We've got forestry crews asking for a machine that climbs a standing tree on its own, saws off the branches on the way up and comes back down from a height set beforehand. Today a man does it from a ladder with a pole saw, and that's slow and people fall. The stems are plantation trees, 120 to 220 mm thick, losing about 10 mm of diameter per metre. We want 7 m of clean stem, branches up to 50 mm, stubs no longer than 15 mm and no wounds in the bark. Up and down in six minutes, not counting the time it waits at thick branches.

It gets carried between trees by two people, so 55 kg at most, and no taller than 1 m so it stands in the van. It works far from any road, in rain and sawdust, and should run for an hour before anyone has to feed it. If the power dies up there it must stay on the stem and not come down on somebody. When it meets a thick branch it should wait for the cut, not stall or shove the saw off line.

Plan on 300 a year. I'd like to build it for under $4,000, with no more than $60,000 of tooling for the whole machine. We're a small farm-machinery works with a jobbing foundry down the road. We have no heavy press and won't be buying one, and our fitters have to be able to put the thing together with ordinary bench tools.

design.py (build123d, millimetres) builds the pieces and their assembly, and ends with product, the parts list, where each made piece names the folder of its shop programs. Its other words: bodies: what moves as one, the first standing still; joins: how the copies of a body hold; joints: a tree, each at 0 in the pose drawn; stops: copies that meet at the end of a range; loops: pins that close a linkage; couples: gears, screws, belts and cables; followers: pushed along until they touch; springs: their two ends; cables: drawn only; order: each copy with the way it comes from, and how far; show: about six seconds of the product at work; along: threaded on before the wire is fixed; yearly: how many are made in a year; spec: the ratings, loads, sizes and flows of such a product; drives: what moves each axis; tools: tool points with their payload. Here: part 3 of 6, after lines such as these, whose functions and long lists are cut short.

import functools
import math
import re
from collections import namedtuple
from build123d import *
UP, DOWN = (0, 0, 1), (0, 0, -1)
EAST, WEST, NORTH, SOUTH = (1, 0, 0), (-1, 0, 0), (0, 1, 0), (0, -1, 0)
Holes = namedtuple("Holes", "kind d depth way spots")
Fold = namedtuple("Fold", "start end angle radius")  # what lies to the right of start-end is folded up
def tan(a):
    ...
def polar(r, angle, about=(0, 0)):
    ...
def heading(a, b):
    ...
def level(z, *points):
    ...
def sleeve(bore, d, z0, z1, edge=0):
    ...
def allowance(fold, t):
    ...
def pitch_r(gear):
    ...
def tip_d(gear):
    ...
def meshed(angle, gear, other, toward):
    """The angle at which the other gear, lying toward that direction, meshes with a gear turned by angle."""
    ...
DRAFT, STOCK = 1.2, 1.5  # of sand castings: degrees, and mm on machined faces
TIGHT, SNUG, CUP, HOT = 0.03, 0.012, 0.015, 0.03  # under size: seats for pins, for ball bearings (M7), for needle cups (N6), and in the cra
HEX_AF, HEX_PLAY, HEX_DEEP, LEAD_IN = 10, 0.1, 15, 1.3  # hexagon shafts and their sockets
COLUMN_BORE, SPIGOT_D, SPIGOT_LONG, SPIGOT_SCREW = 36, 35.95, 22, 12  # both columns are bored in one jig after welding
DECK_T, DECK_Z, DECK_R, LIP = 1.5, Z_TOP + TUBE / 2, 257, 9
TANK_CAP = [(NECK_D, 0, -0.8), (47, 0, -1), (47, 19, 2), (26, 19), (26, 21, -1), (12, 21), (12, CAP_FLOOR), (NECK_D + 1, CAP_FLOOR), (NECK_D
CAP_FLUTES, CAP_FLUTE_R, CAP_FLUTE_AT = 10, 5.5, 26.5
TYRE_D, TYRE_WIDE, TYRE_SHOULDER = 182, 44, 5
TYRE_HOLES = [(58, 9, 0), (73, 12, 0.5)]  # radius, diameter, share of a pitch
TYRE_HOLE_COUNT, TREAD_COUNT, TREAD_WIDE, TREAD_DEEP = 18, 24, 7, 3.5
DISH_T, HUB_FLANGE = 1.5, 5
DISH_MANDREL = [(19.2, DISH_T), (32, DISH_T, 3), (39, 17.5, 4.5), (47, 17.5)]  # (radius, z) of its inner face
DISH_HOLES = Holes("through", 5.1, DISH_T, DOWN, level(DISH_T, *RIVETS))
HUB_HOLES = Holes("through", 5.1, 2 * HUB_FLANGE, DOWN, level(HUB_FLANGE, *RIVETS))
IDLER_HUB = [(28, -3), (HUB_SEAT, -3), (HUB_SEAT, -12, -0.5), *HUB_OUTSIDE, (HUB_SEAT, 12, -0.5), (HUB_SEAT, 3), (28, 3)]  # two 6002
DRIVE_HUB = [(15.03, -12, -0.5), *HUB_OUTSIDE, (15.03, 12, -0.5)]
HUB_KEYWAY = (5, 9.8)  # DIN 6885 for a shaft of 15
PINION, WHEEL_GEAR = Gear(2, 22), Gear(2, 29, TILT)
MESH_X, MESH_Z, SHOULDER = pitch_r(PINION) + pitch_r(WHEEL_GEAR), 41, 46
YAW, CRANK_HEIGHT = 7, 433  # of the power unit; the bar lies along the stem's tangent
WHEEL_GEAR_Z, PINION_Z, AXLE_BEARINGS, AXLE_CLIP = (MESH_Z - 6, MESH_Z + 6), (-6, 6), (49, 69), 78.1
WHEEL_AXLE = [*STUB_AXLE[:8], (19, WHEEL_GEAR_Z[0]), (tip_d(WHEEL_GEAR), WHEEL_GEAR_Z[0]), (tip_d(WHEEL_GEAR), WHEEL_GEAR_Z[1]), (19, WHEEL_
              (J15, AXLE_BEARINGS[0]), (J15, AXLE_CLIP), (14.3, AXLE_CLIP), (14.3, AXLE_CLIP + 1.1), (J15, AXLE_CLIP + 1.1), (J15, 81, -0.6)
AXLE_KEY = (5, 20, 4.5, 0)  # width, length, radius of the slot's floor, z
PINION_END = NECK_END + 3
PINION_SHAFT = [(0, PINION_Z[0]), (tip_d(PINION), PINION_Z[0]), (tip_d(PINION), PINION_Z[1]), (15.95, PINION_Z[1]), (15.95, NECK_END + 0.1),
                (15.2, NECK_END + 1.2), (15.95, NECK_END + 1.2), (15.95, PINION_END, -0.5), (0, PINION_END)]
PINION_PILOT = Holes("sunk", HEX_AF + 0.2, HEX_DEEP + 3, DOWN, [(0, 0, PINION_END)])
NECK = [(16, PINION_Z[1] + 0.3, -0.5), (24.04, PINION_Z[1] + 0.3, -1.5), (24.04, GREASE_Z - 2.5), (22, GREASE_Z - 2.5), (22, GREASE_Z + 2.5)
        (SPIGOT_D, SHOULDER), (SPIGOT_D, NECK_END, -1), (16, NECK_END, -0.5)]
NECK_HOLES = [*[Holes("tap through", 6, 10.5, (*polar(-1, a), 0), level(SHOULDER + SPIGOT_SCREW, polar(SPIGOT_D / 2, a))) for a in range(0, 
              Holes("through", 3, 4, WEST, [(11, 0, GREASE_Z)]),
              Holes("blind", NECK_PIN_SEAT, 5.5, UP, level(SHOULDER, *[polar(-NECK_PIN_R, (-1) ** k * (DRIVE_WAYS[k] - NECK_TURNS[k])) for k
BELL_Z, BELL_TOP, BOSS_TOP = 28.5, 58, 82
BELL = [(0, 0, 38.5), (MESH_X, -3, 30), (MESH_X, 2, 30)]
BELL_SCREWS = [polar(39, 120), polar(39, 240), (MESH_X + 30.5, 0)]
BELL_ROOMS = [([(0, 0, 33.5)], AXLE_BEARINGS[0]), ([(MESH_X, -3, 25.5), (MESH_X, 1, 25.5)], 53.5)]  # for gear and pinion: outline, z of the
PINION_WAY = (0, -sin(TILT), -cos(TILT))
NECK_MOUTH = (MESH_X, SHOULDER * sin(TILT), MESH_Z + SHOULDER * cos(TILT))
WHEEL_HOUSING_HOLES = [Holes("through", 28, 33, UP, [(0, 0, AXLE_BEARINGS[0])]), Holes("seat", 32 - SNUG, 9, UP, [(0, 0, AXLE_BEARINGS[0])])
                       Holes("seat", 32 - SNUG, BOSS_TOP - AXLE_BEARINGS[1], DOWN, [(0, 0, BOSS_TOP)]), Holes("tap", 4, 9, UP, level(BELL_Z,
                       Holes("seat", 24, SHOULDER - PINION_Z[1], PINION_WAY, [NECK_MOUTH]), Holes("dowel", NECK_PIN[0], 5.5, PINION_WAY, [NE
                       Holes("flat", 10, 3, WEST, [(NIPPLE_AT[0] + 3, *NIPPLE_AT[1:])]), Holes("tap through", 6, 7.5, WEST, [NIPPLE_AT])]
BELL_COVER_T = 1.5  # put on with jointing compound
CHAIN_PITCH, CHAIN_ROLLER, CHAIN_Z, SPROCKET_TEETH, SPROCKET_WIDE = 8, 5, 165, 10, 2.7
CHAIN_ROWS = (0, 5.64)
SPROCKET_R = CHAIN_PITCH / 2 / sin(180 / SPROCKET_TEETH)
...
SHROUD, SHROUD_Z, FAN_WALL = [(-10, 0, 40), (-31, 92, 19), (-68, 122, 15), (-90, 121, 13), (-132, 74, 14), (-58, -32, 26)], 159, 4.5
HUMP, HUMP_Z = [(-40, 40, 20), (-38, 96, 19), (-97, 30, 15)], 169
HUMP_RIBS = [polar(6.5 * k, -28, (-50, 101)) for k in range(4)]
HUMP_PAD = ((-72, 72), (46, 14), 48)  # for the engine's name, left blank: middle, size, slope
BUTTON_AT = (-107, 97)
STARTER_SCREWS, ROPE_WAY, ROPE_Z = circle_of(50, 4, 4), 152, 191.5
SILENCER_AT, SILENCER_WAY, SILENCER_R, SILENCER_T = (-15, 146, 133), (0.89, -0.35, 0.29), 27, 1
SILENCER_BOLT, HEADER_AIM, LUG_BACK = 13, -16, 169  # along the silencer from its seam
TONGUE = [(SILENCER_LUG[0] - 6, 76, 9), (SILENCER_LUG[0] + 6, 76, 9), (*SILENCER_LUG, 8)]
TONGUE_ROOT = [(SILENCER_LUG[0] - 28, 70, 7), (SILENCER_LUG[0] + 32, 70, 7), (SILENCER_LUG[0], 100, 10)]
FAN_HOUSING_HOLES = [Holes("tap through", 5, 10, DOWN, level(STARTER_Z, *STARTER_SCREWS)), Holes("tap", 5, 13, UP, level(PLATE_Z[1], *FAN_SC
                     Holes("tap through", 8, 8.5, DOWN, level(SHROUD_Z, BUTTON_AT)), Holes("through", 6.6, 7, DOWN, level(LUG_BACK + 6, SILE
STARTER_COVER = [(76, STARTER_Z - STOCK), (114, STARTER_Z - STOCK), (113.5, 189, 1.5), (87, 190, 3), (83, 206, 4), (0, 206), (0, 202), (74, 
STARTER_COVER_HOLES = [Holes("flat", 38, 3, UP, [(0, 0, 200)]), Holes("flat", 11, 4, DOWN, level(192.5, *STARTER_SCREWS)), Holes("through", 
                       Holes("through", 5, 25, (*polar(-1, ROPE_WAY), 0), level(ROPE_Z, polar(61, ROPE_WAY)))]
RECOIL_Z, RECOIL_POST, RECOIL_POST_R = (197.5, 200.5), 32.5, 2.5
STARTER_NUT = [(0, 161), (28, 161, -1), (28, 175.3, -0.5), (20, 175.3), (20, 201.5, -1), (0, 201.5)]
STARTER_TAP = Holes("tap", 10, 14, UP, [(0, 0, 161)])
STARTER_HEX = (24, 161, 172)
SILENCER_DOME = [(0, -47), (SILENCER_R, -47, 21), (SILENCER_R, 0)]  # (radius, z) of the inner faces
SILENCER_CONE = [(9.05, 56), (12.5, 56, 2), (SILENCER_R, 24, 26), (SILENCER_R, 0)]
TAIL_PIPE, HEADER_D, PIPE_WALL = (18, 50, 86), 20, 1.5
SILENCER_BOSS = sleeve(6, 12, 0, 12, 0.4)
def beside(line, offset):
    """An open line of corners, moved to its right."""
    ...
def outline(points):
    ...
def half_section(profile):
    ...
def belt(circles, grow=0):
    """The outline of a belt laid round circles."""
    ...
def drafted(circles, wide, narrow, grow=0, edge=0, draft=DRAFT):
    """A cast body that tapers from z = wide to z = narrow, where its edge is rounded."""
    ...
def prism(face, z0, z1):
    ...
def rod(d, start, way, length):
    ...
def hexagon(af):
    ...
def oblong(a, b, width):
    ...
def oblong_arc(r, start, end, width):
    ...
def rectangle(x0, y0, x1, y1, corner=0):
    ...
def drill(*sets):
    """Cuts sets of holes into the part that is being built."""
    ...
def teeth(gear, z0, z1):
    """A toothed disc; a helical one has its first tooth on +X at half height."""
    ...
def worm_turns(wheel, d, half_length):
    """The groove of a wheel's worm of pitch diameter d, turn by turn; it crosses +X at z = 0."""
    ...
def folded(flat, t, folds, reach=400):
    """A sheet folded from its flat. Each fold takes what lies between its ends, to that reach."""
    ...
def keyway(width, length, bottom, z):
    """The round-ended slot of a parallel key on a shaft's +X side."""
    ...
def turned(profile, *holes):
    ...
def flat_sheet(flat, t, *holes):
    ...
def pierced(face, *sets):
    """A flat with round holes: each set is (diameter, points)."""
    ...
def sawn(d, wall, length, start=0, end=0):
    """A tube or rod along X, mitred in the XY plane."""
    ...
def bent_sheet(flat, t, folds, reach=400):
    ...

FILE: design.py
def make_tank_cap():
    with BuildPart() as cap:
        revolve(half_section(TANK_CAP), Axis.Z)
        with PolarLocations(CAP_FLUTE_AT, CAP_FLUTES):
            Cylinder(CAP_FLUTE_R, 50, mode=Mode.SUBTRACT)
    return cap.part


def spun(mandrel, offset, hole):
    """A shell of even wall on its mandrel."""
    with BuildPart() as shell:
        revolve(Plane.XZ * outline(mandrel + beside(mandrel, offset)[::-1]), Axis.Z)
        drill(hole)
    return shell.part


def make_rim_dish():
    return spun(DISH_MANDREL, DISH_T, DISH_HOLES)


def tyre_section():
    """Its bead lies between the two dishes."""
    _, low, high, rim = [(2 * r, z + HUB_FLANGE, *f) for r, z, *f in beside(DISH_MANDREL, DISH_T)]
    bead = (low[0] + (high[0] - low[0]) / 4, low[1] + (high[1] - low[1]) / 4)
    side = [bead, high, (rim[0] + 2, rim[1]), (rim[0] + 8, TYRE_WIDE / 2), (TYRE_D, TYRE_WIDE / 2, TYRE_SHOULDER)]
    return side + [(d, -z, *f) for d, z, *f in side[::-1]]


def make_tyre():
    with BuildPart() as tyre:
        revolve(half_section(tyre_section()), Axis.Z)
        for r, d, share in TYRE_HOLES:
            with PolarLocations(r, TYRE_HOLE_COUNT, share * 360 / TYRE_HOLE_COUNT):
                Cylinder(d / 2, TYRE_WIDE + 2, mode=Mode.SUBTRACT)
        for side, share in ((1, 0), (-1, 0.5)):
            with Locations((0, 0, side * (TYRE_WIDE / 2 + 2))), PolarLocations(TYRE_D / 2, TREAD_COUNT, share * 360 / TREAD_COUNT):
                Box(2 * TREAD_DEEP, TREAD_WIDE, TYRE_WIDE, mode=Mode.SUBTRACT)
    return tyre.part


def make_idler_hub():
    return turned(IDLER_HUB, HUB_HOLES)


def hub_keyway(size, z0, z1):
    return prism(rectangle(0, -size[0] / 2, size[1], size[0] / 2), z0, z1)


def make_drive_hub():
    with BuildPart() as hub:
        revolve(half_section(DRIVE_HUB), Axis.Z)
        add(hub_keyway(HUB_KEYWAY, -12, 12), mode=Mode.SUBTRACT)
        drill(HUB_HOLES)
    return hub.part


def geared(profile, *gears):
    """A turned blank with toothed rims: each is (gear, (z0, z1))."""
    with BuildPart() as blank:
        revolve(half_section(profile), Axis.Z)
        for gear, (z0, z1) in gears:
            core = 2 * pitch_r(gear) - 3 * gear.module
            revolve(half_section(sleeve(core, tip_d(gear) + 2, z0, z1)), Axis.Z, mode=Mode.SUBTRACT)
            add(teeth(gear, z0, z1) - rod(core - 0.2, (0, 0, z0), UP, z1 - z0))
    return blank.part


def make_wheel_axle():
    with BuildPart() as axle:
        add(geared(WHEEL_AXLE, (WHEEL_GEAR, WHEEL_GEAR_Z)))
        add(keyway(*AXLE_KEY), mode=Mode.SUBTRACT)
    return axle.part


def make_wheel_pinion():
    with BuildPart() as pinion:
        add(geared(PINION_SHAFT, (PINION, PINION_Z)))
        drill(PINION_PILOT)
        add(prism(hexagon(HEX_AF + HEX_PLAY), PINION_END - HEX_DEEP, PINION_END), mode=Mode.SUBTRACT)
    return pinion.part


def make_wheel_neck():
    return turned(NECK, *NECK_HOLES)


def neck_plane(stock=0):
    return Plane(NECK_MOUTH, EAST, -Vector(PINION_WAY)).offset(stock)


def cast_wheel_housing():
    foot = BELL_Z - STOCK
    with BuildPart() as casting:
        add(drafted(BELL, foot, BELL_TOP, edge=5))
        add([drafted([(*p, 5.5)], foot, BELL_Z + 15, edge=2) for p in BELL_SCREWS])
        add(drafted([(0, 0, 21)], BELL_TOP - 6, BOSS_TOP + STOCK))
        loft([Pos(0, 0, z) * oblong((MESH_X, y), (MESH_X, 10.5), d) for z, y, d in ((BELL_TOP - 6, 2, 41), (94, 9.5, 39))], ruled=True)
        add(drafted([(8, 2, 8), (MESH_X, 9, 8)], BELL_TOP - 6, BOSS_TOP - 4, edge=2))
        split(bisect_by=neck_plane(STOCK), keep=Keep.BOTTOM)
        add([drafted(room, foot, floor - 2, -2, 3) for room, floor in BELL_ROOMS], mode=Mode.SUBTRACT)
    return casting.part


def make_wheel_housing():
    with BuildPart() as housing:
        add(cast_wheel_housing())
        split(bisect_by=Plane.XY.offset(BELL_Z))
        split(bisect_by=neck_plane(), keep=Keep.BOTTOM)
        add([prism(belt(room), BELL_Z, floor) for room, floor in BELL_ROOMS], mode=Mode.SUBTRACT)
        drill(*WHEEL_HOUSING_HOLES)
    return housing.part


def bell_cover_flat():
    return pierced(belt(BELL).fuse(*[belt([(*p, 5.5)]) for p in BELL_SCREWS]), (19.6, [(0, 0)]), (4.5, BELL_SCREWS))


def make_bell_cover():
    return flat_sheet(bell_cover_flat(), BELL_COVER_T)


def hexagon_shaft(length):
    with BuildPart() as shaft:
        extrude(hexagon(HEX_AF), length, UP)
        revolve(half_section(sleeve(0, HEX_CHAMFER[0], 0, length, HEX_CHAMFER[1])), Axis.Z, mode=Mode.INTERSECT)
    return shaft.part


def make_left_shaft():
    return hexagon_shaft(LEFT_HEX_LENGTH)


def make_right_shaft():
    return hexagon_shaft(RIGHT_HEX_LENGTH)


def sprocket_gap():
    seat = CHAIN_ROLLER / 2 + 0.1
    return Rot(Z=90 - YAW) * belt([(SPROCKET_R, 0, seat), (SPROCKET_R + 4, 0, seat + 2)])


def make_chain_sprocket():
    with BuildPart() as sprocket:
        revolve(half_section(SPROCKET), Axis.Z)
        add([Rot(Z=360 * k / SPROCKET_TEETH) * prism(sprocket_gap(), -2, CHAIN_ROWS[1] + 2) for k in range(SPROCKET_TEETH)], mode=Mode.SUBTRACT)
        add(prism(hexagon(HEX_AF + HEX_PLAY), -2, 18), mode=Mode.SUBTRACT)
        drill(SPROCKET_SCREW)
    return sprocket.part


def gear_phases():
    """How each gear of the train stands, when the dog's pins are in the climb gear."""
    lay = meshed(0, CLIMB_GEAR, LAY_PINION, heading(WORM_AT, LAY_AT))
    idler = meshed(lay, LAY_PINION, IDLER, heading(LAY_AT, IDLER_AT))
    step = 360 / DESCENT_GEAR.teeth
    return dict(lay=lay, idler=idler, clutch=meshed(lay, LAY_WHEEL, CLUTCH_PINION, heading(LAY_AT, (0, 0))),
                descent=meshed(idler, IDLER, DESCENT_GEAR, heading(IDLER_AT, WORM_AT)) % step - 3 * step)


def lay_flats(play=0):
    return rectangle(-LAY_SLEEVE / 2 - 1, -(LAY_FLATS + play) / 2, LAY_SLEEVE / 2 + 1, (LAY_FLATS + play) / 2)


def make_lay_gear():
    with BuildPart() as gear:
        add(geared(LAY_GEAR, (LAY_PINION, LAY_PINION_Z)))
        add(rod(2 * LAY_SLEEVE, (0, 0, SLIP_Z - 0.3), UP, 20) - prism(lay_flats(), LAY_SHOULDER, LAY_WHEEL_Z[1]), mode=Mode.SUBTRACT)
    return gear.part


def make_lay_wheel():
    return geared(LAY_WHEEL_BLANK, (LAY_WHEEL, LAY_WHEEL_Z))


def slip_disc_hole():
    return (belt([(0, 0, (LAY_SLEEVE + HEX_PLAY) / 2)]) & lay_flats(HEX_PLAY)).faces()[0]


def make_slip_disc():
    with BuildPart() as disc:
        revolve(half_section(SLIP_DISC), Axis.Z)
        extrude(slip_disc_hole(), SLIP_T + SLIP_WEB, UP, mode=Mode.SUBTRACT)
    return disc.part


def make_idler_gear():
    return geared(IDLER_GEAR, (IDLER, IDLER_Z))


def loose_blank(gear, z):
    return [(12, z[0], -0.4), (tip_d(gear), z[0]), (tip_d(gear), z[1]), (12, z[1], -0.4)]


def dog_slot(turn):
    """The dog's pin lies at the end that drives it, when the gear turns this way."""
    return oblong_arc(DOG_PINS[0][1], *sorted((90, 90 + turn * DOG_SLOT)), DOG_PIN[0] + 0.2)


def loose_gear(gear, z, turn):
    """Its long slots take the dog's pins, at rest or running."""
    with BuildPart() as wheel:
        add(geared(loose_blank(gear, z), (gear, z)))
        add([Rot(Z=a) * prism(dog_slot(turn), *z) for a in (0, 180)], mode=Mode.SUBTRACT)
    return wheel.part


def make_climb_gear():
    return loose_gear(CLIMB_GEAR, CLIMB_Z, -1)


def make_descent_gear():
    return loose_gear(DESCENT_GEAR, DESCENT_Z, 1)


def make_dog():
    with BuildPart() as dog:
        revolve(half_section(DOG), Axis.Z)
        add(hub_keyway((SMALL_KEYWAY[0] + 0.05, SMALL_KEYWAY[1]), -4, 4), mode=Mode.SUBTRACT)
        drill(DOG_HOLES)
    return dog.part


def make_worm_shaft():
    with BuildPart() as shaft:
        revolve(half_section(WORM_SHAFT), Axis.Z)
        for turn in worm_turns(WORM_WHEEL, WORM_D, WORM_HALF):
            add(Pos(0, 0, MAIN_Z) * turn, mode=Mode.SUBTRACT)
        add(keyway(*DOG_KEY), mode=Mode.SUBTRACT)
    return shaft.part


def mill_hexagon(af, z0, z1):
    add(rod(2 * af, (0, 0, z0), UP, z1 - z0) - prism(hexagon(af), z0, z1), mode=Mode.SUBTRACT)


def make_main_shaft():
    with BuildPart() as shaft:
        revolve(half_section(MAIN_SHAFT), Axis.Z)
        for turn in worm_turns(COUNTER_WHEEL, COUNTER_D, COUNTER_HALF):
            add(Pos(0, 0, DIAL_AT[1]) * turn, mode=Mode.SUBTRACT)
        add(keyway(*MAIN_KEY), mode=Mode.SUBTRACT)
        mill_hexagon(HEX_AF, *MAIN_HEX)
        drill(MAIN_PILOT)
        add(prism(hexagon(HEX_AF + HEX_PLAY), MAIN_FOOT, MAIN_FOOT + HEX_DEEP), mode=Mode.SUBTRACT)
    return shaft.part


def counter_blank():
    low, high = COUNTER_Z
    return [(8, low, -0.3), (tip_d(COUNTER_WHEEL), low), (tip_d(COUNTER_WHEEL), high), (COUNTER_FACE[0], high), (COUNTER_FACE[0] - 1.2, high - 0.6), (8, high - 0.6)]


def make_counter_wheel():
    return geared(counter_blank(), (COUNTER_WHEEL, COUNTER_Z))


def make_dial_shaft():
    with BuildPart() as shaft:
        revolve(half_section(DIAL_SHAFT), Axis.Z)
        mill_hexagon(*DIAL_HEX)
        drill(DIAL_TAP, TRIP_HOLE)
    return shaft.part


def make_dial():
    with BuildPart() as dial:
        revolve(half_section(DIAL), Axis.Z)
        with PolarLocations(DIAL_NOTCH_R, DIAL_NOTCHES):
            Cylinder(DIAL_NOTCH / 2, 40, mode=Mode.SUBTRACT)
        add(prism(hexagon(DIAL_HEX[0] + HEX_PLAY), 0, 20), mode=Mode.SUBTRACT)
    return dial.part


def make_shift_rail():
    return turned(RAIL)


def pawl_flat():
    """The origin is its pivot. The dial's peg bears on top of its tail, and a tongue below stands in the spring."""
    x, top, (heel, tip) = DIAL_AT[0] - PAWL_AT[0], PAWL_TOP - PAWL_AT[1], PAWL_NOSE
    with BuildSketch() as flat:
        add([Rot(Z=PAWL_WAY) * face for face in (belt([(0, 0, 9), (20, -9, 5), (tip - 2, -3, 1.5)]), rectangle(heel, -3, tip, 0))])
        add(Rot(Z=PAWL_WAY) * rectangle(heel - 2, 0, tip + 1, 5), mode=Mode.SUBTRACT)
        add(Rot(Z=PAWL_WAY) * oblong((heel - 2, 6), (heel - 2, -2.5), 5), mode=Mode.SUBTRACT)  # run-out for the nose's bevels
        add([belt([(0, 0, 9), (x - 12, top - PAWL_TAIL / 2, PAWL_TAIL / 2)]), rectangle(x - 12, top - PAWL_TAIL, x + 11, top)])
        add(oblong((x, top - PAWL_TAIL), (x, top - PAWL_TAIL - 6), 5.5))
    return flat.face()


def make_pawl():
    with BuildPart() as pawl:
        extrude(pawl_flat(), PAWL_T, UP)
        for z, slope in PAWL_BEVELS:
            wedge = outline([(1, z - tan(slope)), (-3, z + 3 * tan(slope)), (1, z + 3 * tan(slope))])
            add(Rot(Z=PAWL_WAY) * (Plane.YZ * prism(wedge, PAWL_NOSE[0], PAWL_NOSE[1] + 1)), mode=Mode.SUBTRACT)
        drill(PAWL_HOLE)
    return pawl.part


def make_pawl_spindle():
    return turned(PAWL_SPINDLE)


def shift_fork_flat():
    reach = WORM_AT[1] - RAIL_AT[1]
    blade = outline([(-8, -8, 7), (8, -8, 7), (8, 16, 10), (21, 32, 12), (21, reach + 5, 2), (-21, reach + 5, 2), (-21, 32, 12), (-8, 16, 10)])
    return (blade - oblong((0, reach), (0, reach + 20), 28.5)).faces()[0]


def make_shift_fork():
    return flat_sheet(shift_fork_flat(), FORK_T, FORK_HOLE)


def selector_lever_flat():
    """X runs along it from the pivot, Y to the rear."""
    tip = LEVER_TIP_X - PIVOT_X
    with BuildSketch() as flat:
        add(outline([(tip, -2.5), (-37, -6), (10, -6), (20, -5), (92, -5, 4), (92, 5, 4), (20, 5), (10, 6), (-37, 6), (tip, 2.5)]))
        add([belt([(tip, 0, 4)]), rectangle(17, 0, 22, 11, 1.5)])
    return flat.face()


def make_selector_lever():
    with BuildPart() as lever:
        add(folded(selector_lever_flat(), LEVER_T, LEVER_FOLDS))
        drill(LEVER_HOLE)
    return lever.part

def gland_outline(grow=0):
    return oblong((RAIL_AT[1], LEVER_Z - LEVER_SLOT[0] / 2), (RAIL_AT[1], LEVER_Z + LEVER_SLOT[0] / 2), GLAND_WIDE + 2 * grow)


def lever_gland_flat():
    return (gland_outline() - rectangle(RAIL_AT[1] - LEVER_T / 2, LEVER_Z - 6, RAIL_AT[1] + LEVER_T / 2, LEVER_Z + 6)).faces()[0]


def make_lever_gland():
    return flat_sheet(lever_gland_flat(), GLAND_T)


def block(x0, y0, x1, y1, r=3):
    return [(x0 + r, y0 + r, r), (x1 - r, y0 + r, r), (x1 - r, y1 - r, r), (x0 + r, y1 - r, r)]


def cast_gear_housing():
    foot, inner = HOUSING_Z - STOCK, BOX_Z - CASE_WALL
    in_wall = drafted(BOX, foot, BOX_Z - 2, -2.5, 6)
    with BuildPart() as casting:
        add([drafted(CASE, foot, CASE_Z - 0.5, edge=5), drafted(BOX, foot, BOX_Z, edge=8)])
        add([drafted([(*p, LUG_R)], foot, 67, edge=2) for p in CASE_SCREWS] + [drafted([(*p, 6)], foot, 62, edge=2) for p in CASE_DOWELS])
        add([drafted([(0, 0, 35)], 70, CASE_Z + STOCK), drafted([(*LAY_AT, 9)], 70, LAY_BOSS_TOP, edge=2)])
        add([drafted([(*DIAL_AT, 36)], inner, DIAL_FACE + STOCK), *[drafted([(*p, 5)], inner, DIAL_FACE + STOCK) for p in INDEX_SPOTS], drafted([(*RAIL_AT, 6.5)], inner, RAIL_BOSS_TOP, edge=2)])
        add(drafted(block(MAIN_X - 26, -4, MAIN_X + 26, SOCKET_Y + STOCK + 1.5, 2), foot, MAIN_Z + 24, edge=1.9) & Plane.XZ * prism(oblong((MAIN_X, MAIN_Z - 1), (MAIN_X, 0), 70) & belt([(MAIN_X, 58, 45)]), -60, 10))
        add(drafted(block(MAIN_X - 19, PAD_Y - STOCK - 1.5, PAWL_PLUG[0] + 12, -78), foot, MAIN_Z + 31, edge=1))
        add([drafted(block(x - w, -4, x + w, y + STOCK + 2, 4), foot, z + w, edge=1.5) for (x, z), y, w in ((STAY_PAD, STAY_PAD_Y, 9), (FILLER, FILLER_Y, 11))])
        add(drafted(block(PIVOT_X - 8, -77, PIVOT_X + 8, -52), foot, LEVER_Z + 8, edge=1))
        add([drafted(CASE, foot, CASE_Z - CASE_WALL - 1, -CASE_WALL, 3), drafted(BOX, foot, inner, -CASE_WALL, 4)], mode=Mode.SUBTRACT)
        add([drafted([(*p, r)], inner + 2, z) for p, r, z in ((WORM_AT, 18.5, 132.5), (RAIL_AT, 9, 132.5), (DIAL_AT, 9, 132.5))])
        add([drafted([(*LAY_AT, 9)], 70, 66.5), drafted([(*PAWL_AT, 8)], PAWL_LEDGE + 15, PAWL_LEDGE - STOCK)])
        add(drafted([(*PAWL_AT, PAWL_RIB_T / 2), (PAWL_AT[0], -82, PAWL_RIB_T / 2)], inner + 1, PAWL_LEDGE + 1) & in_wall)
        add(drafted([(PIVOT_X + 2, -57, 10), (PIVOT_X + 4, -36, 11)], inner + 2, LEVER_Z - 14, edge=2) & in_wall)
    return casting.part


def shave(face, z, way, depth=6):
    """Takes the stock off a face, which looks that way along Z."""
    add(prism(face, z, z + way * depth), mode=Mode.SUBTRACT)


def side_cut(x0, z0, x1, z1, y, way, depth=6):
    """Takes the stock off a face that looks along Y."""
    add(Plane.XZ * prism(rectangle(x0, z0, x1, z1), -y, -y - way * depth), mode=Mode.SUBTRACT)


def lever_slot():
    wide, high, _ = LEVER_SLOT
    return oblong((RAIL_AT[1], LEVER_Z - wide / 2), (RAIL_AT[1], LEVER_Z + wide / 2), high)


def lay_wheel_room():
    """Round the thrust boss."""
    return pierced(belt([(*LAY_AT, tip_d(LAY_WHEEL) / 2 + 1.5)]), (18, [LAY_AT]))


def make_gear_housing():
    with BuildPart() as housing:
        add(cast_gear_housing())
        split(bisect_by=Plane.XY.offset(HOUSING_Z))
        shave(belt([(0, 0, 36)]), CASE_Z, 1)
        shave(belt([(*DIAL_AT, 44)]), DIAL_FACE, 1)
        side_cut(MAIN_X - 30, 40, MAIN_X + 30, MAIN_Z + 26, SOCKET_Y, 1)
        side_cut(MAIN_X - 22, 40, PAWL_PLUG[0] + 15, MAIN_Z + 33, PAD_Y, -1)
        extrude(Plane.YZ.offset(LEVER_SLOT[2]) * lever_slot(), 25, mode=Mode.SUBTRACT)
        extrude(Plane.YZ.offset(GLAND_X) * gland_outline(0.2), 10, mode=Mode.SUBTRACT)
        shave(lay_wheel_room(), CEILING_Z, -1, 4)
        drill(*GEAR_HOUSING_HOLES)
        mouth = DIAL_BORE / 2 + SEAL_LEAD_IN[0]
        with Locations(DIAL_MOUTH):
            Cone(mouth, 0, mouth / tan(SEAL_LEAD_IN[1] / 2), align=(Align.CENTER, Align.CENTER, Align.MIN), mode=Mode.SUBTRACT)
    return housing.part


def gasket_flat():
    with BuildSketch() as flat:
        add([belt(CASE), belt(BOX)] + [belt([(*p, 6.5)]) for p in CASE_SCREWS] + [belt([(*p, 5.5)]) for p in CASE_DOWELS])
        add([belt(CASE, -CASE_WALL), belt(BOX, -CASE_WALL)], mode=Mode.SUBTRACT)
    return pierced(flat.face(), (6.6, CASE_SCREWS), (5.2, CASE_DOWELS))


def make_cover_gasket():
    return flat_sheet(gasket_flat(), GASKET_T)


def cast_gear_cover():
    face = SPLIT_Z + STOCK
    with BuildPart() as casting:
        add([drafted(CASE, face, 42.5), drafted(BOX, face, 42.6)])
        add([drafted([(*p, 7)], face, 41.4) for p in CASE_SCREWS + CASE_DOWELS])
        add([drafted(GEAR_BULGE, 44, 11.5, -0.5, 6), drafted([(0, 0, 42)], 44, 30.5, edge=5), drafted([(0, 0, 21)], 32, 24, edge=2)])
        add([drafted([(*p, r)], 14, z, edge=2) for p, r, z in ((LAY_AT, 9, 4), (IDLER_AT, 8.5, 4), (WORM_AT, 18, 4.5), (RAIL_AT, 8, -1))])
        add([drafted(boss, 44, 32, edge=2) for boss in ([(*DIAL_AT, 9)], [(*PAWL_AT, 9), (*RAIL_AT, 9)])])
        add(Rot(Z=BAR_WAY) * drafted([(along, 0, half + ARM_RIB_T / 2 + 1) for along, half in ARM_RIB], face, ARM_WEB_Z))
        add([Rot(Z=BAR_WAY) * drafted([(along, side * half, ARM_RIB_T / 2) for along, half in ARM_RIB], 43, ARM_RIB_Z, edge=2) for side in (-1, 1)])
        add(Rot(Z=BAR_WAY) * drafted([(GUIDES[0], side * 18, ARM_RIB_T / 2) for side in (-1, 1)], 43, ARM_RIB_Z + 3, edge=2))
        add([Rot(Z=BAR_WAY) * drafted([(*p, ARM_RIB_T / 2) for p in ends], 43, ARM_BRACE_Z) for ends in zip(ARM_BRACES, ARM_BRACES[1:])])
        add([Rot(Z=BAR_WAY) * drafted(block(along - 13, across * 0.75 - 4, along + 13, across * 0.75 + 4, 2), 43, ARM_BRACE_Z) for along, across in ARM_BRACES])
        add([drafted([(*p, 13)], face, z) for p in GUIDE_SPOTS for z in (TOWER_Z[0] - STOCK, TOWER_Z[1] + STOCK)])
        add(Rot(Z=BAR_WAY) * drafted([(FLOAT_SPRING_AT - 9, 12, 3), (FLOAT_SPRING_AT - 9, -12, 3), (GUIDES[1], 0, 12)], 45, TOWER_Z[0] - STOCK))
        add([drafted(GEAR_BULGE, face, 16, -5, 3), drafted([(0, 0, 37.5)], face, 35, edge=2), drafted([(0, 0, 11), (*LAY_AT, 11)], face, 35.5, edge=2)], mode=Mode.SUBTRACT)
        add([drafted([(*p, r)], 14, BOSS_Z + STOCK) for p, r in ((LAY_AT, 10), (IDLER_AT, 10), (WORM_AT, 17), (RAIL_AT, 7))])
        add(drafted([(0, 0, 17.8)], 33, 37))
    return casting.part


def make_gear_cover():
    with BuildPart() as cover:
        add(cast_gear_cover())
        shave(rectangle(-60, -110, 240, 215).cut(*[belt([(*p, 13)]) for p in GUIDE_SPOTS]).faces()[0], SPLIT_Z, 1)
        shave(rectangle(-20, 42, 25, 210), TOWER_Z[1], 1)
        shave(rectangle(-20, 42, 25, 210), TOWER_Z[0], -1)
        drill(*GEAR_COVER_HOLES)
    return cover.part


def cast_drive_column():
    """Parted in the XZ plane, in which its rib lies."""
    low, rib = COLUMN_DROP - SPIGOT_LONG - STOCK, [(8, -2, 2), (27, -2, 2), (17, COLUMN_DROP + 8, 2), (8, COLUMN_DROP + 8, 2)]
    with BuildPart() as casting:
        revolve(half_section([(0, low - 1.2), (39, low), (39.5, COLUMN_DROP + 6, 2), (29, COLUMN_DROP + 14, 8), (31, -4), (33.2, 1), (33.5, 12 + STOCK), (0, 13.1 + STOCK)]), Axis.Z)
        for side in (-1, 1):
            add(Plane.XZ * drafted(block(-FLANGE_HALF[0], FLANGE_UNDER - 2, FLANGE_HALF[0], STOCK + 0.7, 2), 0, FLANGE_HALF[1] * side, edge=1))
            add(Plane.XZ * drafted([rib[k] for k in (0, 3, 2, 1)], 0, 2.5 * side, draft=5))
    return casting.part


def make_drive_column():
    with BuildPart() as column:
        add(cast_drive_column())
        revolve(half_section(DRIVE_COLUMN_TURNED), Axis.Z, mode=Mode.INTERSECT)
        for side in (-1, 1):
            side_cut(-20, FLANGE_UNDER - 4, 20, FLANGE_UNDER, side * FLANGE_STEP, side, 15)
        drill(*DRIVE_COLUMN_HOLES, *SPIGOT_HOLES)
    return column.part


def make_clutch_pinion():
    with BuildPart() as pinion:
        add(geared(CLUTCH_PINION_BLANK, (CLUTCH_PINION, CLUTCH_PINION_Z)))
        mill_hexagon(DRUM_HEX, DRUM_Z[1], CLUTCH_PINION_Z[0])
    return pinion.part


def drum_lug(play=0):
    return rectangle(DRUM_BORE / 2 - 8, -LUG_WIDE / 2 - play, DRUM_MOUTH / 2 - 0.45 + play, LUG_WIDE / 2 + play, 1.6 + play)


def make_clutch_drum():
    with BuildPart() as drum:
        revolve(half_section(DRUM), Axis.Z)
        add(prism(hexagon(DRUM_HEX + HEX_PLAY), DRUM_Z[1], CLUTCH_PINION_Z[0]), mode=Mode.SUBTRACT)
        add([Rot(Z=90 * k) * prism(drum_lug(0.05), LUG_Z[0], LUG_Z[1] + LID_CLEAR) for k in range(4)], mode=Mode.SUBTRACT)
    return drum.part


def cross(hub, reach, wide):
    with BuildSketch() as arms:
        Circle(hub)
        for angle in (0, 90):
            RectangleRounded(2 * reach, wide, 2.5, rotation=angle)
        fillet([v for v in arms.vertices() if abs(math.hypot(v.X, v.Y) - hub) < 0.01], 2.2)
    return arms.face()


def make_clutch_rotor():
    with BuildPart() as rotor:
        add(prism(cross(ROTOR_HUB, ROTOR_REACH, ROTOR_ARM), *ROTOR_Z))
        add(rod(ROTOR_DISC[0], (0, 0, ROTOR_DISC[1]), UP, ROTOR_Z[1] - ROTOR_DISC[1]))
        drill(*ROTOR_HOLES)
    return rotor.part


def shoe_outline():
    with BuildSketch() as sector:
        Circle(DRUM_BORE / 2 - LINING_T)
        Circle(ROTOR_HUB + 1.8, mode=Mode.SUBTRACT)
        add(outline([(1.5, 0), (41.5, -40), (41.5, 40)]), mode=Mode.INTERSECT)
    return sector.face()


def shoe_slot():
    return rectangle(ROTOR_HUB - 2, -ROTOR_ARM / 2 - 0.05, ROTOR_REACH + 1, ROTOR_ARM / 2 + 0.05, 2.2)


def garter_groove():
    return oblong_arc(GARTER_R + 0.15, -48, 48, GARTER_D + 0.3)


def make_clutch_shoe():
    """Drawn flung out against the drum; it slides on an arm of the rotor, its rim reaches over the rotor's disc, and the garter spring lies in its groove."""
    with BuildPart() as shoe:
        add(prism(shoe_outline(), *SHOE_Z))
        add(prism(shoe_slot(), *SHOE_Z), mode=Mode.SUBTRACT)
        shave(belt([(0, 0, SHOE_RECESS_R)]), SHOE_RECESS_Z, 1)
        shave(garter_groove(), GARTER_FLOOR, -1)
    return shoe.part


def shoe_lining():
    with BuildPart() as lining:
        revolve(Rot(Z=-LINING_HALF) * half_section(sleeve(DRUM_BORE - 2 * LINING_T, DRUM_BORE - 0.04, *SHOE_Z)), Axis.Z, 2 * LINING_HALF)
    return lining.part


def shoe_plate_flat():
    return pierced(belt([(0, 0, SHOE_PLATE[1] / 2)]), (SHOE_PLATE[0], [(0, 0)]), (3.4, SHOE_SCREWS))


def make_shoe_plate():
    return flat_sheet(shoe_plate_flat(), SHOE_PLATE_T)


def lug_cross():
    hub = DRUM_BORE / 2 - 5.5
    with BuildSketch() as lugs:
        Circle(hub)
        add([Rot(Z=90 * k) * drum_lug() for k in range(4)])
        fillet([v for v in lugs.vertices() if abs(math.hypot(v.X, v.Y) - hub) < 0.01], 2.2)
    return lugs.face()


def make_drum_lid():
    with BuildPart() as lid:
        revolve(half_section(DRUM_LID), Axis.Z)
        extrude(Pos(0, 0, LUG_Z[0]) * (belt([(0, 0, DRUM_D)]) - lug_cross()), 5, UP, mode=Mode.SUBTRACT)
        revolve(half_section(sleeve(2 * SHOE_SCREW_R - LID_TRACK[0], 2 * SHOE_SCREW_R + LID_TRACK[0], LID_TRACK[1], LID_FLOOR)), Axis.Z, mode=Mode.SUBTRACT)
        add(prism(hexagon(HEX_AF - TIGHT), LID_BEARING[1], LID_FLOOR), mode=Mode.SUBTRACT)
    return lid.part


def make_saw_shaft():
    with BuildPart() as shaft:
        revolve(half_section(SAW_SHAFT), Axis.Z)
        mill_hexagon(HEX_AF, *SAW_HEX)
    return shaft.part


def gullet():
    return belt([(0, GULLET_AT, GULLET_R - 0.4), (0, GULLET_AT + 4, GULLET_R + 0.6)])


def make_saw_sprocket():
    with BuildPart() as sprocket:
        revolve(half_section(SAW_SPROCKET), Axis.Z)
        add([Rot(Z=360 * k / SAW_TEETH) * prism(gullet(), -4, 4) for k in range(SAW_TEETH)], mode=Mode.SUBTRACT)
        add(prism(hexagon(HEX_AF + HEX_PLAY), -4, SAW_SPROCKET[-1][1]), mode=Mode.SUBTRACT)
    return sprocket.part


def carrier_outline():
    with BuildSketch() as plate:
        Circle(20)
        add(oblong((0, 0), polar(CARRIER_TOP + 10, BAR_WAY), 2 * CARRIER_HALF))
        add(rectangle(-30, CARRIER_TOP, 40, 300), mode=Mode.SUBTRACT)
        fillet([v for v in plate.vertices() if 0 < v.Y < 20 and abs(v.X) < 18], 10)
    return plate.face()


def oil_groove():
    """It feeds the bar's hole wherever the bar is set."""
    return Rot(Z=BAR_WAY) * oblong((OIL_WAY[0] - TAKE_UP, OIL_WAY[1]), OIL_WAY, OIL_GROOVE[0])


def carrier_slots():
    return [Rot(Z=BAR_WAY) * oblong((s + TAKE_UP - 2 * ECCENTRIC, 0), (s + TAKE_UP, 0), 8.4) for s in BAR_SCREWS]


def make_saw_carrier():
    """Z = 0 is the bar's middle plane."""
    with BuildPart() as carrier:
        add(prism(carrier_outline(), *CARRIER_Z))
        shave(rectangle(-30, -30, 30, BAR_TAIL), CARRIER_STEP, -1)
        shave(oil_groove(), CARRIER_Z[0] + OIL_GROOVE[1], -1)
        add([prism(slot, *CARRIER_Z) for slot in carrier_slots()], mode=Mode.SUBTRACT)
        drill(*CARRIER_HOLES)
    return carrier.part


def guide_rod_profile(end):
    clip = end - BAR_Z
    return [(0, 2.5), (10.04, 2.5, -0.6), (10.04, 14), (9.96, 14), (9.96, clip), (9.6, clip), (9.6, clip + 1.1), (9.96, clip + 1.1), (9.96, clip + 3, -0.5), (0, clip + 3)]


def make_guide_rod():
    return turned(guide_rod_profile(GUIDE_ENDS[0]))


def make_long_guide_rod():
    return turned(guide_rod_profile(GUIDE_ENDS[1]))


def guide_sleeve_profile():
    return sleeve(10, 16.03, 0, GUIDE_SLEEVE, 0.4)


def make_guide_sleeve():
    return turned(guide_sleeve_profile())


def make_tensioner():
    with BuildPart() as eccentric:
        revolve(half_section(TENSIONER), Axis.Z)
        shave(pierced(belt([(0, 0, 14)]), (TENSIONER_PIN, [(0, ECCENTRIC)])), CARRIER_Z[0] + 0.2, -1)
        shave(oblong(*DRIVER_SLOT), 0, -1)
    return eccentric.part


def guide_bar_flat():
    """X runs along it from the sprocket's axis."""
    with BuildSketch() as flat:
        add(outline([(BAR_TAIL, -BAR_HALF, 4), (NOSE - 10, -BAR_HALF), (NOSE - 10, BAR_HALF), (BAR_TAIL, BAR_HALF, 4)]))
        add(belt([(NOSE, 0, BAR_HALF + 1)]), mode=Mode.SUBTRACT)
        add(Pos(TENSIONER_AT + ECCENTRIC - TAKE_UP) * oblong((0, 0), (0, ECCENTRIC), TENSIONER_PIN + 0.2), mode=Mode.SUBTRACT)
    return flat.face()


def bar_holes():
    return [Holes("through", 3.1, BAR_T, DOWN, level(BAR_T, *[(x, 0) for x in (BAR_EYE, *CHEEK_RIVETS)])),
            Holes("tap through", 8, BAR_T, DOWN, [(x, 0, BAR_T) for x in BAR_SCREWS])]


def make_guide_bar():
    with BuildPart() as bar:
        extrude(guide_bar_flat(), BAR_T, UP)
        with Locations([(NOSE / 2, side * BAR_HALF, BAR_T / 2) for side in (-1, 1)]):
            Box(NOSE, 2 * GROOVE_DEEP, GROOVE_WIDE, mode=Mode.SUBTRACT)
        drill(*bar_holes(), BAR_OIL_HOLE)
    return bar.part


def nose_cheek_flat():
    return pierced(belt([(CHEEK_RIVETS[1] + 4, 0, CHEEK_HALF), (NOSE, 0, CHEEK_HALF)]), (3.1, [(x, 0) for x in (*CHEEK_RIVETS, NOSE)]), (2, [NOSE_GREASE]))


def make_nose_cheek():
    return flat_sheet(nose_cheek_flat(), CHEEK_T)


def make_nose_rivet():
    return turned(NOSE_RIVET)


def make_nose_roller():
    return turned(NOSE_ROLLER)


def make_nose_bush():
    return turned(NOSE_BUSH)


def feeler_plate_flat():
    """Laid out as in the frame; its rear edge rides on the bark, and bar and chain pass through its slot."""
    middle = polar(CARRIER_TOP, BAR_WAY)[0]
    slot = oblong(in_plan(middle - 27, BAR_Z - 0.8), in_plan(middle + 27, BAR_Z - 0.8), 11.4)
    return pierced(belt(FEELER_OUTLINE) - slot, (4.3, [in_plan(x, BAR_Z + z) for x, _, z in FEELER_SCREWS]))


def make_feeler_plate():
    return bent_sheet(feeler_plate_flat(), FEELER_T, FEELER_FOLDS)


def crankcase_body(wide, narrow, edge):
    return [drafted([(0, 0, 42)], wide, narrow, edge=edge), drafted(block(0, -DECK_HALF, DECK_X + STOCK + 0.7, DECK_HALF), wide, narrow + 0.1 * math.copysign(1, wide - narrow), edge=edge / 2)]


def crank_chamber():
    return (belt([(0, 0, CHAMBER_R)]) + rectangle(0, -THROAT, DECK_X + 14, THROAT, 9)).faces()[0]


def cast_crankcase_rear():
    face = MID_Z + STOCK
    with BuildPart() as casting:
        add(crankcase_body(face, CASE_Z - STOCK, 1))
        add([drafted([(*p, 7)], face, 82, edge=2) for p in CRANKCASE_SCREWS] + [drafted([(*p, 5.5)], face, 93, edge=2) for p in CRANKCASE_DOWELS])
        add(drafted([(0, 0, 18.5)], 75, 69 - STOCK))
        add(drafted([(0, 0, CHAMBER_R - 2)], face, MID_Z - CHAMBER_HALF + STOCK, edge=3, draft=2), mode=Mode.SUBTRACT)
    return casting.part


def make_crankcase_rear():
    with BuildPart() as half:
        add(cast_crankcase_rear())
        add(prism(rectangle(-60, -60, DECK_X, 60), 69, MID_Z), mode=Mode.INTERSECT)
        shave(pierced(rectangle(-60, -60, 60, 60), (33.96, [(0, 0)])), CASE_Z, -1)
        shave(crank_chamber(), MID_Z - CHAMBER_HALF, 1, CHAMBER_HALF)
        drill(*CRANKCASE_REAR_HOLES)
    return half.part

def cast_crankcase_front():
    """Parted at the back of the fan's plate."""
    face, back, front = MID_Z - STOCK, PLATE_Z[0], PLATE_Z[1] + STOCK
    with BuildPart() as casting:
        add([drafted([(0, 0, FAN_R)], back, front), drafted(PUMP_LUG, back, front)])
        add(prism(rectangle(DECK_X - 2, -FIN_HALF - 3, 100, FIN_HALF + 3), back, front), mode=Mode.SUBTRACT)
        add(crankcase_body(back, face, 0))
        add([drafted([(*p, 7)], back, face) for p in CRANKCASE_SCREWS] + [drafted([(*p, 5.5)], back, face) for p in CRANKCASE_DOWELS])
        add([drafted([(0, 0, 23)], back, 139 + STOCK), drafted(block(18, -DECK_HALF, DECK_X + STOCK + 0.7, DECK_HALF), back, 134, edge=1.5)])
        add([drafted([(*p, 5)], back, 116, edge=1.5) for p in PUMP_SCREWS])
        add(drafted([(0, 0, CHAMBER_R - 2)], face, MID_Z + CHAMBER_HALF - STOCK, edge=3, draft=2), mode=Mode.SUBTRACT)
    return casting.part


def plate_island():
    """What stands on the fan's plate: the seal's boss and the cylinder's foot."""
    with BuildSketch() as island:
        Circle(23)
        add(rectangle(18, -DECK_HALF, DECK_X + 4, DECK_HALF, 2))
        fillet([v for v in island.vertices() if abs(math.hypot(v.X, v.Y) - 23) < 0.01 and v.X > 0], 9.2)
    return island.face()


def make_crankcase_front():
    with BuildPart() as half:
        add(cast_crankcase_front())
        add(prism(rectangle(-120, -120, 120, 120), MID_Z, 139), mode=Mode.INTERSECT)
        add(prism(rectangle(DECK_X, -DECK_HALF - 1, 60, DECK_HALF + 1), MID_Z, 140), mode=Mode.SUBTRACT)
        shave((rectangle(-120, -120, 120, 120) - plate_island()).faces()[0], PLATE_Z[1], 1)
        shave(crank_chamber(), MID_Z + CHAMBER_HALF, -1, CHAMBER_HALF)
        drill(*CRANKCASE_FRONT_HOLES)
    return half.part


def crankpin_hole(side):
    return Holes("bore", CRANKPIN[0] - 0.05, WEB_T + 0.2, (0, 0, side), [(THROW, 0, MID_Z + side * WEB_GAP)])


def web_outline():
    """A half disc, and an arm to the crankpin."""
    r, eye = WEB_D / 2 + 2, WEB_EYE / 2
    return outline([(-r, -r), (0, -r), (0, -eye, 6.5), (THROW + eye, -eye, eye), (THROW + eye, eye, eye), (0, eye, 6.5), (0, r), (-r, r)])


def crank_half(profile, side):
    with BuildPart() as half:
        revolve(half_section(profile), Axis.Z)
        shave((rectangle(-1, -WEB_D, WEB_D, WEB_D) - web_outline()).faces()[0], MID_Z, side, WEB_GAP + WEB_T + 0.2)
        shave(rectangle(0, -WEB_D, WEB_D, WEB_D), MID_Z, side, WEB_GAP)
        drill(crankpin_hole(side))
    return half.part


def make_rear_crank():
    return crank_half(REAR_CRANK, -1)


def make_front_crank():
    with BuildPart() as crank:
        add(crank_half(FRONT_CRANK, 1))
        add(keyway(*FLYWHEEL_KEY), mode=Mode.SUBTRACT)
    return crank.part


def rod_eyes():
    return [belt([(0, 0, BIG_END[1] / 2)]), belt([(ROD_LENGTH, 0, SMALL_END[1] / 2)])]


def rod_outline():
    with BuildSketch() as shape:
        add(rod_eyes() + [rectangle(0, -SHANK_WIDE / 2, ROD_LENGTH, SHANK_WIDE / 2)])
        fillet([v for v in shape.vertices() if abs(abs(v.Y) - SHANK_WIDE / 2) < 0.01], 12)
    return shape.face()


def make_connecting_rod():
    with BuildPart() as conrod:
        extrude(rod_outline(), SHANK_T / 2, both=True)
        add([prism(eye, -ROD_T / 2, ROD_T / 2) for eye in rod_eyes()])
        drill(*ROD_HOLES, *ROD_OIL_HOLES)
    return conrod.part


def piston_pocket():
    long, wide, _ = PISTON_POCKET
    return oblong(((wide - long) / 2, 0), ((long - wide) / 2, 0), wide)


def cast_piston():
    mouth, roof = SKIRT - STOCK, CROWN - 5
    with BuildPart() as casting:
        add(drafted([(0, 0, BORE / 2 + STOCK + 1.2)], mouth, CROWN + STOCK))
        revolve(half_section([(0, mouth), (42.5, mouth), (41, 7, 4), (37.5, 12, 4), (37, roof, 2), (0, roof)]), Axis.Z, mode=Mode.SUBTRACT)
        add([Rot(Z=a) * drafted(block(-PISTON_BOSS[0], PISTON_POCKET[1] / 2 - STOCK - 0.7, PISTON_BOSS[0], 22.5), roof + 1, PISTON_BOSS[1], edge=2) for a in (0, 180)])
    return casting.part


def make_piston():
    with BuildPart() as piston:
        add(cast_piston())
        revolve(half_section(PISTON), Axis.Z, mode=Mode.INTERSECT)
        add(prism(piston_pocket(), SKIRT, PISTON_POCKET[2]), mode=Mode.SUBTRACT)
        drill(GUDGEON_HOLE, *PEG_HOLES)
        add([rod(GUDGEON_GROOVE[0], (0, s * GUDGEON[1] / 2, 0), (0, s, 0), GUDGEON_GROOVE[1]) for s in (-1, 1)], mode=Mode.SUBTRACT)
    return piston.part


def fin_outline(front):
    half = [(FIN_HALF - FIN_CORNER, FIN_REAR, 6), (FIN_HALF, FIN_REAR + FIN_CORNER, 6), (FIN_HALF, front, 8)]
    return outline(half + [(-x, y, r) for x, y, r in half[::-1]])


def cylinder_outside():
    """Two cores form its fins."""
    with BuildPart() as casting:
        add(rod(2 * BARREL_R, (0, 0, DECK_X), UP, CYLINDER_TOP - DECK_X))
        add([prism(rectangle(-FOOT_HALF, -FOOT_HALF, FOOT_HALF, FOOT_HALF, 5), *z) for z in ((DECK_X - STOCK, DECK_X + FOOT_T), (FIN_ZS[0], CYLINDER_TOP + STOCK))])
        add([Rot(Z=a) * prism(oblong(*TRANSFER_ENDS, TRANSFER_D + 9), DECK_X - STOCK, FIN_ZS[3]) for a in (0, 180)])
        add([prism(fin_outline(FIN_FRONT if z > FIN_ZS[-1] else LOW_FIN_FRONT), z - FIN_T / 2, z + FIN_T / 2) for z in FIN_ZS])
        add(Plane((0, 0, INTAKE_Z), UP, EAST) * prism(belt(port_flange(PORT_SCREW)), 20, PORT_X + STOCK))
        add(Plane((0, 0, EXHAUST_Z), NORTH, WEST) * prism(belt(port_flange(EXHAUST_SCREW)), 10, PORT_X + STOCK))
    return casting.part


def make_cylinder():
    with BuildPart() as cylinder:
        add(cylinder_outside())
        add(prism(rectangle(-PORT_X, -60, PORT_X, 60), DECK_X, CYLINDER_TOP), mode=Mode.INTERSECT)
        add([Rot(Z=a) * prism(oblong(*TRANSFER_ENDS, TRANSFER_D), DECK_X, TRANSFER_TOP) for a in (0, 180)], mode=Mode.SUBTRACT)
        drill(CYLINDER_BORE, *CYLINDER_HOLES)
    return cylinder.part


def head_gasket_flat():
    return pierced(rectangle(-FOOT_HALF, -FOOT_HALF, FOOT_HALF, FOOT_HALF, 5), (BORE + 0.5, [(0, 0)]), (6.6, HEAD_BOLTS))


def make_head_gasket():
    return flat_sheet(head_gasket_flat(), HEAD_GASKET_T)


def cast_cylinder_head():
    (face, seat, tips), front, r = HEAD_Z, HEAD_FRONT + STOCK + 1, HEAD_FIN_T / 2
    with BuildPart() as casting:
        add(drafted(block(-FIN_HALF - 0.7, HEAD_REAR - 0.5, FIN_HALF + 0.7, front + 0.5, 2.5), face - STOCK, HEAD_BASE))
        add([drafted([(x, HEAD_REAR + r, r), (x, front - r, r)], HEAD_BASE, tips, edge=1, draft=1) for x in HEAD_FINS])
        add([drafted([(0, 0, 22.5)], HEAD_BASE, seat + STOCK, edge=8), *[drafted([(*p, 6.5)], HEAD_BASE, seat + STOCK) for p in HEAD_BOLTS]])
        add([rod(12, (x, HEAD_FRONT + STOCK, z), SOUTH, 8.5) for x, z in STRAP_BOLTS])
        add([drafted([(*p, 5)], HEAD_BASE, HOOD_Z + STOCK, draft=1) for p in HOOD_SCREWS])
    return casting.part


def make_cylinder_head():
    with BuildPart() as head:
        add(cast_cylinder_head())
        add(prism(rectangle(-50, -50, 50, HEAD_FRONT), HEAD_Z[0], 190), mode=Mode.INTERSECT)
        drill(*HEAD_HOLES)
    return head.part


def head_hood_folds():
    x = PORT_X - CHEEK_SHEET + allowance(Fold(0, 0, 90, CHEEK_SHEET), CHEEK_SHEET) / 2
    return [Fold((side * x, -side * 45), (side * x, side * 45), -90, CHEEK_SHEET) for side in (1, -1)]


def head_hood_flat():
    """Its sides reach down to the cheeks."""
    half = head_hood_folds()[0].start[0] + HOOD_Z - CHEEK_ZS[1] - 1.5
    return pierced(rectangle(-half, HEAD_REAR, half, HEAD_FRONT - 0.5, 3), (PLUG_WELL, [(0, 0)]), (4.5, HOOD_SCREWS))


def make_head_hood():
    return bent_sheet(head_hood_flat(), CHEEK_SHEET, head_hood_folds())


def air_cheek_folds(ledge, out):
    """X runs along the bore and Y to the front; out is the side of the sheet that looks away from the barrel."""
    front, rear = ledge[0] - 2 * CHEEK_SHEET + allowance(Fold(0, 0, 90, CHEEK_SHEET), CHEEK_SHEET) / 2, FIN_REAR + FIN_CORNER - 1
    low, high = CHEEK_ZS[0] - 1, CHEEK_ZS[1] + 1
    return [Fold((low, rear), (high, rear), -45 * out, CHEEK_SHEET), Fold((high, front), (low, front), 90 * out, CHEEK_SHEET)]


def air_cheek_flat(ledge, port, screws):
    rear, front = (fold.start[1] for fold in air_cheek_folds(ledge, 1))
    corners = [(z, front + 0.1 + max(out, 1.5)) for z, out in ledge[1]]
    with BuildSketch() as flat:
        add(rectangle(CHEEK_ZS[0], rear - CHEEK_FLAP, CHEEK_ZS[1], front - 5, 2))
        add(outline([(corners[0][0], front - 6), *corners, (corners[-1][0], front - 6)]))
    return pierced(flat.face(), (16, [(port, 0)]), (5.5, screws))


def intake_cheek_flat():
    return air_cheek_flat(INTAKE_LEDGE, INTAKE_Z, [(INTAKE_Z + s * PORT_SCREW, 0) for s in (-1, 1)])


def exhaust_cheek_flat():
    return air_cheek_flat(EXHAUST_LEDGE, EXHAUST_Z, [(EXHAUST_Z, s * EXHAUST_SCREW) for s in (-1, 1)])


def make_intake_cheek():
    return bent_sheet(intake_cheek_flat(), CHEEK_SHEET, air_cheek_folds(INTAKE_LEDGE, -1))


def make_exhaust_cheek():
    return bent_sheet(exhaust_cheek_flat(), CHEEK_SHEET, air_cheek_folds(EXHAUST_LEDGE, 1))


def head_strap_folds():
    y = DECK_Z - CRANK_HEIGHT - 2 * STRAP_T + allowance(Fold(0, 0, 90, STRAP_T), STRAP_T) / 2
    return [Fold((STRAP_X + 15, y), (STRAP_X - 15, y), -90, STRAP_T)]


def strap_bolts():
    return [polar(x, CYLINDER_WAY + 90, polar(z, CYLINDER_WAY)) for x, z in STRAP_BOLTS]


def head_strap_flat():
    """It lies on the head's front and hangs it from the deck."""
    fold, (upper, lower) = head_strap_folds()[0], strap_bolts()
    hole = fold.start[1] + allowance(fold, STRAP_T) / 2 + STRAP_FOOT - 2 * STRAP_T
    with BuildSketch() as flat:
        add([oblong(upper, lower, 20), oblong(upper, (STRAP_X, 168), 19)])
        add(outline([(STRAP_X - 9.5, 168), (STRAP_X + 9.5, 168), (STRAP_X + 9.5, hole + 10, 5), (STRAP_X - 9.5, hole + 10, 5)]))
    return pierced(flat.face(), (5.5, [upper, lower]), (6.6, [(STRAP_X, hole)]))


def make_head_strap():
    return bent_sheet(head_strap_flat(), STRAP_T, head_strap_folds())


def port_flange(half):
    return [(-half, 0, 7), (0, 0, 14), (half, 0, 7), (0, 0, 14)]


def make_intake_spacer():
    return flat_sheet(belt(port_flange(PORT_SCREW)), INTAKE_LENGTH, *INTAKE_HOLES)


def exhaust_flange_flat():
    return pierced(belt(port_flange(EXHAUST_SCREW)), (16, [(0, 0)]), (5.5, [(-EXHAUST_SCREW, 0), (EXHAUST_SCREW, 0)]))


def make_exhaust_flange():
    return flat_sheet(exhaust_flange_flat(), FLANGE_T)


def silencer_frame():
    return Plane(SILENCER_AT, z_dir=SILENCER_WAY)


def header_frame():
    """X runs from the exhaust flange toward the silencer's axis. Also gives the mitre and the length."""
    out = Vector(*polar(1, CYLINDER_WAY - 90))
    start = Vector(*polar(EXHAUST_Z, CYLINDER_WAY), MID_Z) + out * (PORT_X + CHEEK_SHEET + FLANGE_T)
    way = silencer_frame().from_local_coords((0, 0, HEADER_AIM)) - start
    return Plane(start, way, out.cross(way)), round(out.get_angle(way), 2), round(way.length - 18)


def make_header_pipe():
    _, mitre, length = header_frame()
    return sawn(HEADER_D, PIPE_WALL, length, mitre)


def make_tail_pipe():
    return turned(sleeve(TAIL_PIPE[0] - 2 * PIPE_WALL, *TAIL_PIPE))


def shell_hole(d, along, way):
    """A hole through a silencer shell toward its axis, against a direction of the power unit."""
    inward = -(silencer_frame().to_local_coords(Vector(SILENCER_AT) + Vector(way))).normalized()
    return Holes("through", d, 14, tuple(inward), [tuple(Vector(0, 0, along) - inward * (SILENCER_R + 6))])


def dome_hole():
    return shell_hole(HEADER_D + 0.25, HEADER_AIM, -header_frame()[0].x_dir)


def cone_hole():
    return shell_hole(12.2, SILENCER_BOLT, UP)


def make_silencer_dome():
    return spun(SILENCER_DOME, SILENCER_T, dome_hole())


def make_silencer_cone():
    return spun(SILENCER_CONE, -SILENCER_T, cone_hole())


def make_silencer_boss():
    return turned(SILENCER_BOSS)


def cast_flywheel():
    back, web, hub = FLYWHEEL_Z
    with BuildPart() as casting:
        add([drafted([(0, 0, FLYWHEEL_R)], web, back - STOCK), drafted([(0, 0, 16)], web, hub + STOCK)])
        revolve(half_section([(30, back - STOCK), (75, back - STOCK), (74, web - 5, 2), (31, web - 5, 2)]), Axis.Z, mode=Mode.SUBTRACT)
        vane = drafted([(36, -7, 2.1), (62, 4, 2.1)], web, VANE_TOP, edge=1.2)
        add([Rot(Z=360 * (k + 0.5) / VANES) * vane for k in range(VANES)])
    return casting.part


def yoke_flat(play=0):
    return oblong(*YOKE_ENDS, MAGNET[0] + play)


def make_magnet_yoke():
    return flat_sheet(yoke_flat(), YOKE_T, YOKE_TAP)


def make_flywheel():
    with BuildPart() as wheel:
        add(cast_flywheel())
        split(bisect_by=Plane.XY.offset(FLYWHEEL_Z[0]))
        shave(belt([(0, 0, 17)]), FLYWHEEL_Z[2], 1)
        for a in YOKE_WAYS:
            shave(Rot(Z=a) * yoke_flat(0.2), FLYWHEEL_Z[0], 1, MAGNET[1] + YOKE_T)
        drill(*FLYWHEEL_HOLES)
        add(hub_keyway(SMALL_KEYWAY, FLYWHEEL_Z[0], FLYWHEEL_Z[2]), mode=Mode.SUBTRACT)
    return wheel.part


def fan_housing_outside():
    rim = PLATE_Z[1] - STOCK
    with BuildPart() as skin:
        revolve(half_section([(0, rim), *FAN_OUTSIDE, (0, STARTER_Z + STOCK)]), Axis.Z)
        add([drafted(SHROUD, rim, SHROUD_Z, edge=10), drafted(HUMP, SHROUD_Z - 9, HUMP_Z, edge=11, draft=4), drafted(TONGUE, LUG_BACK, LUG_BACK + 6, edge=2)])
        add(drafted(TONGUE_ROOT, LUG_BACK, LUG_BACK + 5.5, edge=2))
        add([drafted([(*p, 2), (*polar(-11, 52, p), 2)], HUMP_Z - 5, HUMP_Z + 1.2, edge=1, draft=3) for p in HUMP_RIBS])
        middle, (long, wide), slope = HUMP_PAD
        add(Pos(*middle) * Rot(Z=slope) * drafted(block(-long / 2, -wide / 2, long / 2, wide / 2, 2), SHROUD_Z - 1, HUMP_Z + 1, draft=5))
    return skin.part


def shroud_window():
    """Where the cylinder's head looks out."""
    rim = PLATE_Z[1] - STOCK
    return Rot(Z=CYLINDER_WAY) * (Plane.YZ * prism(outline([(-44, rim), (44, rim), (42, 148, 4), (-42, 148, 4)]), 120, 170))


def cast_fan_housing():
    rim = PLATE_Z[1] - STOCK
    with BuildPart() as casting:
        add(fan_housing_outside())
        revolve(half_section([(0, STARTER_Z + STOCK), *FAN_INSIDE, (0, rim)]), Axis.Z, mode=Mode.SUBTRACT)
        add([drafted(SHROUD, rim, SHROUD_Z - FAN_WALL, -FAN_WALL, 6), drafted(HUMP, SHROUD_Z - 9, HUMP_Z - FAN_WALL, -FAN_WALL, 7, 4)], mode=Mode.SUBTRACT)
        add(shroud_window(), mode=Mode.SUBTRACT)
        add([drafted([(*p, FAN_POST_R)], FAN_POST_TOP, rim) for p in FAN_SCREWS] + [drafted([(*BUTTON_AT, 8)], SHROUD_Z - 3, SHROUD_Z - 8)])
        add([drafted([(*p, 4.5)], 177, BAFFLE_Z - STOCK) for p in BAFFLE_SCREWS])
    return casting.part


def grille_slot():
    return oblong((SLOT_R[0], 0), (SLOT_R[1], 0), SLOT_WIDE)


def make_fan_housing():
    with BuildPart() as housing:
        add(cast_fan_housing())
        add(prism(rectangle(-200, -200, 200, 200), PLATE_Z[1], STARTER_Z), mode=Mode.INTERSECT)
        add([Rot(Z=360 * k / SLOTS) * prism(grille_slot(), SLOT_FLOOR, STARTER_Z) for k in range(SLOTS)], mode=Mode.SUBTRACT)
        shave(belt([(0, 0, BAFFLE_R[1] + 0.2)]), BAFFLE_Z, -1, 3)
        drill(*FAN_HOUSING_HOLES)
    return housing.part


def fan_baffle_flat():
    return pierced(belt([(0, 0, BAFFLE_R[1])]), (2 * BAFFLE_R[0], [(0, 0)]), (4.5, BAFFLE_SCREWS))


def make_fan_baffle():
    return flat_sheet(fan_baffle_flat(), BAFFLE_T)


def cast_starter_cover():
    with BuildPart() as casting:
        revolve(half_section(STARTER_COVER), Axis.Z)
        add(drafted([(0, 0, 11)], 205, 208.5, edge=1.5))
        add(drafted([(0, 0, 7)], 208.5, 207.2, draft=20), mode=Mode.SUBTRACT)
        add([drafted([(*polar(10, a), 2.6), (*polar(35, a), 1.2)], 205, 207.5, draft=10) for a in range(4, 360, 90)])
        add(drafted([(*polar(46, ROPE_WAY), 7.5), (*polar(54, ROPE_WAY), 7)], STARTER_Z - STOCK, 199, edge=4))
        add(drafted([(RECOIL_POST, 0, RECOIL_POST_R)], 203, RECOIL_Z[0]))
    return casting.part


def make_starter_cover():
    with BuildPart() as cover:
        add(cast_starter_cover())
        split(bisect_by=Plane.XY.offset(STARTER_Z))
        drill(*STARTER_COVER_HOLES)
    return cover.part


def make_starter_nut():
    with BuildPart() as nut:
        revolve(half_section(STARTER_NUT), Axis.Z)
        mill_hexagon(*STARTER_HEX)
        drill(STARTER_TAP)
    return nut.part
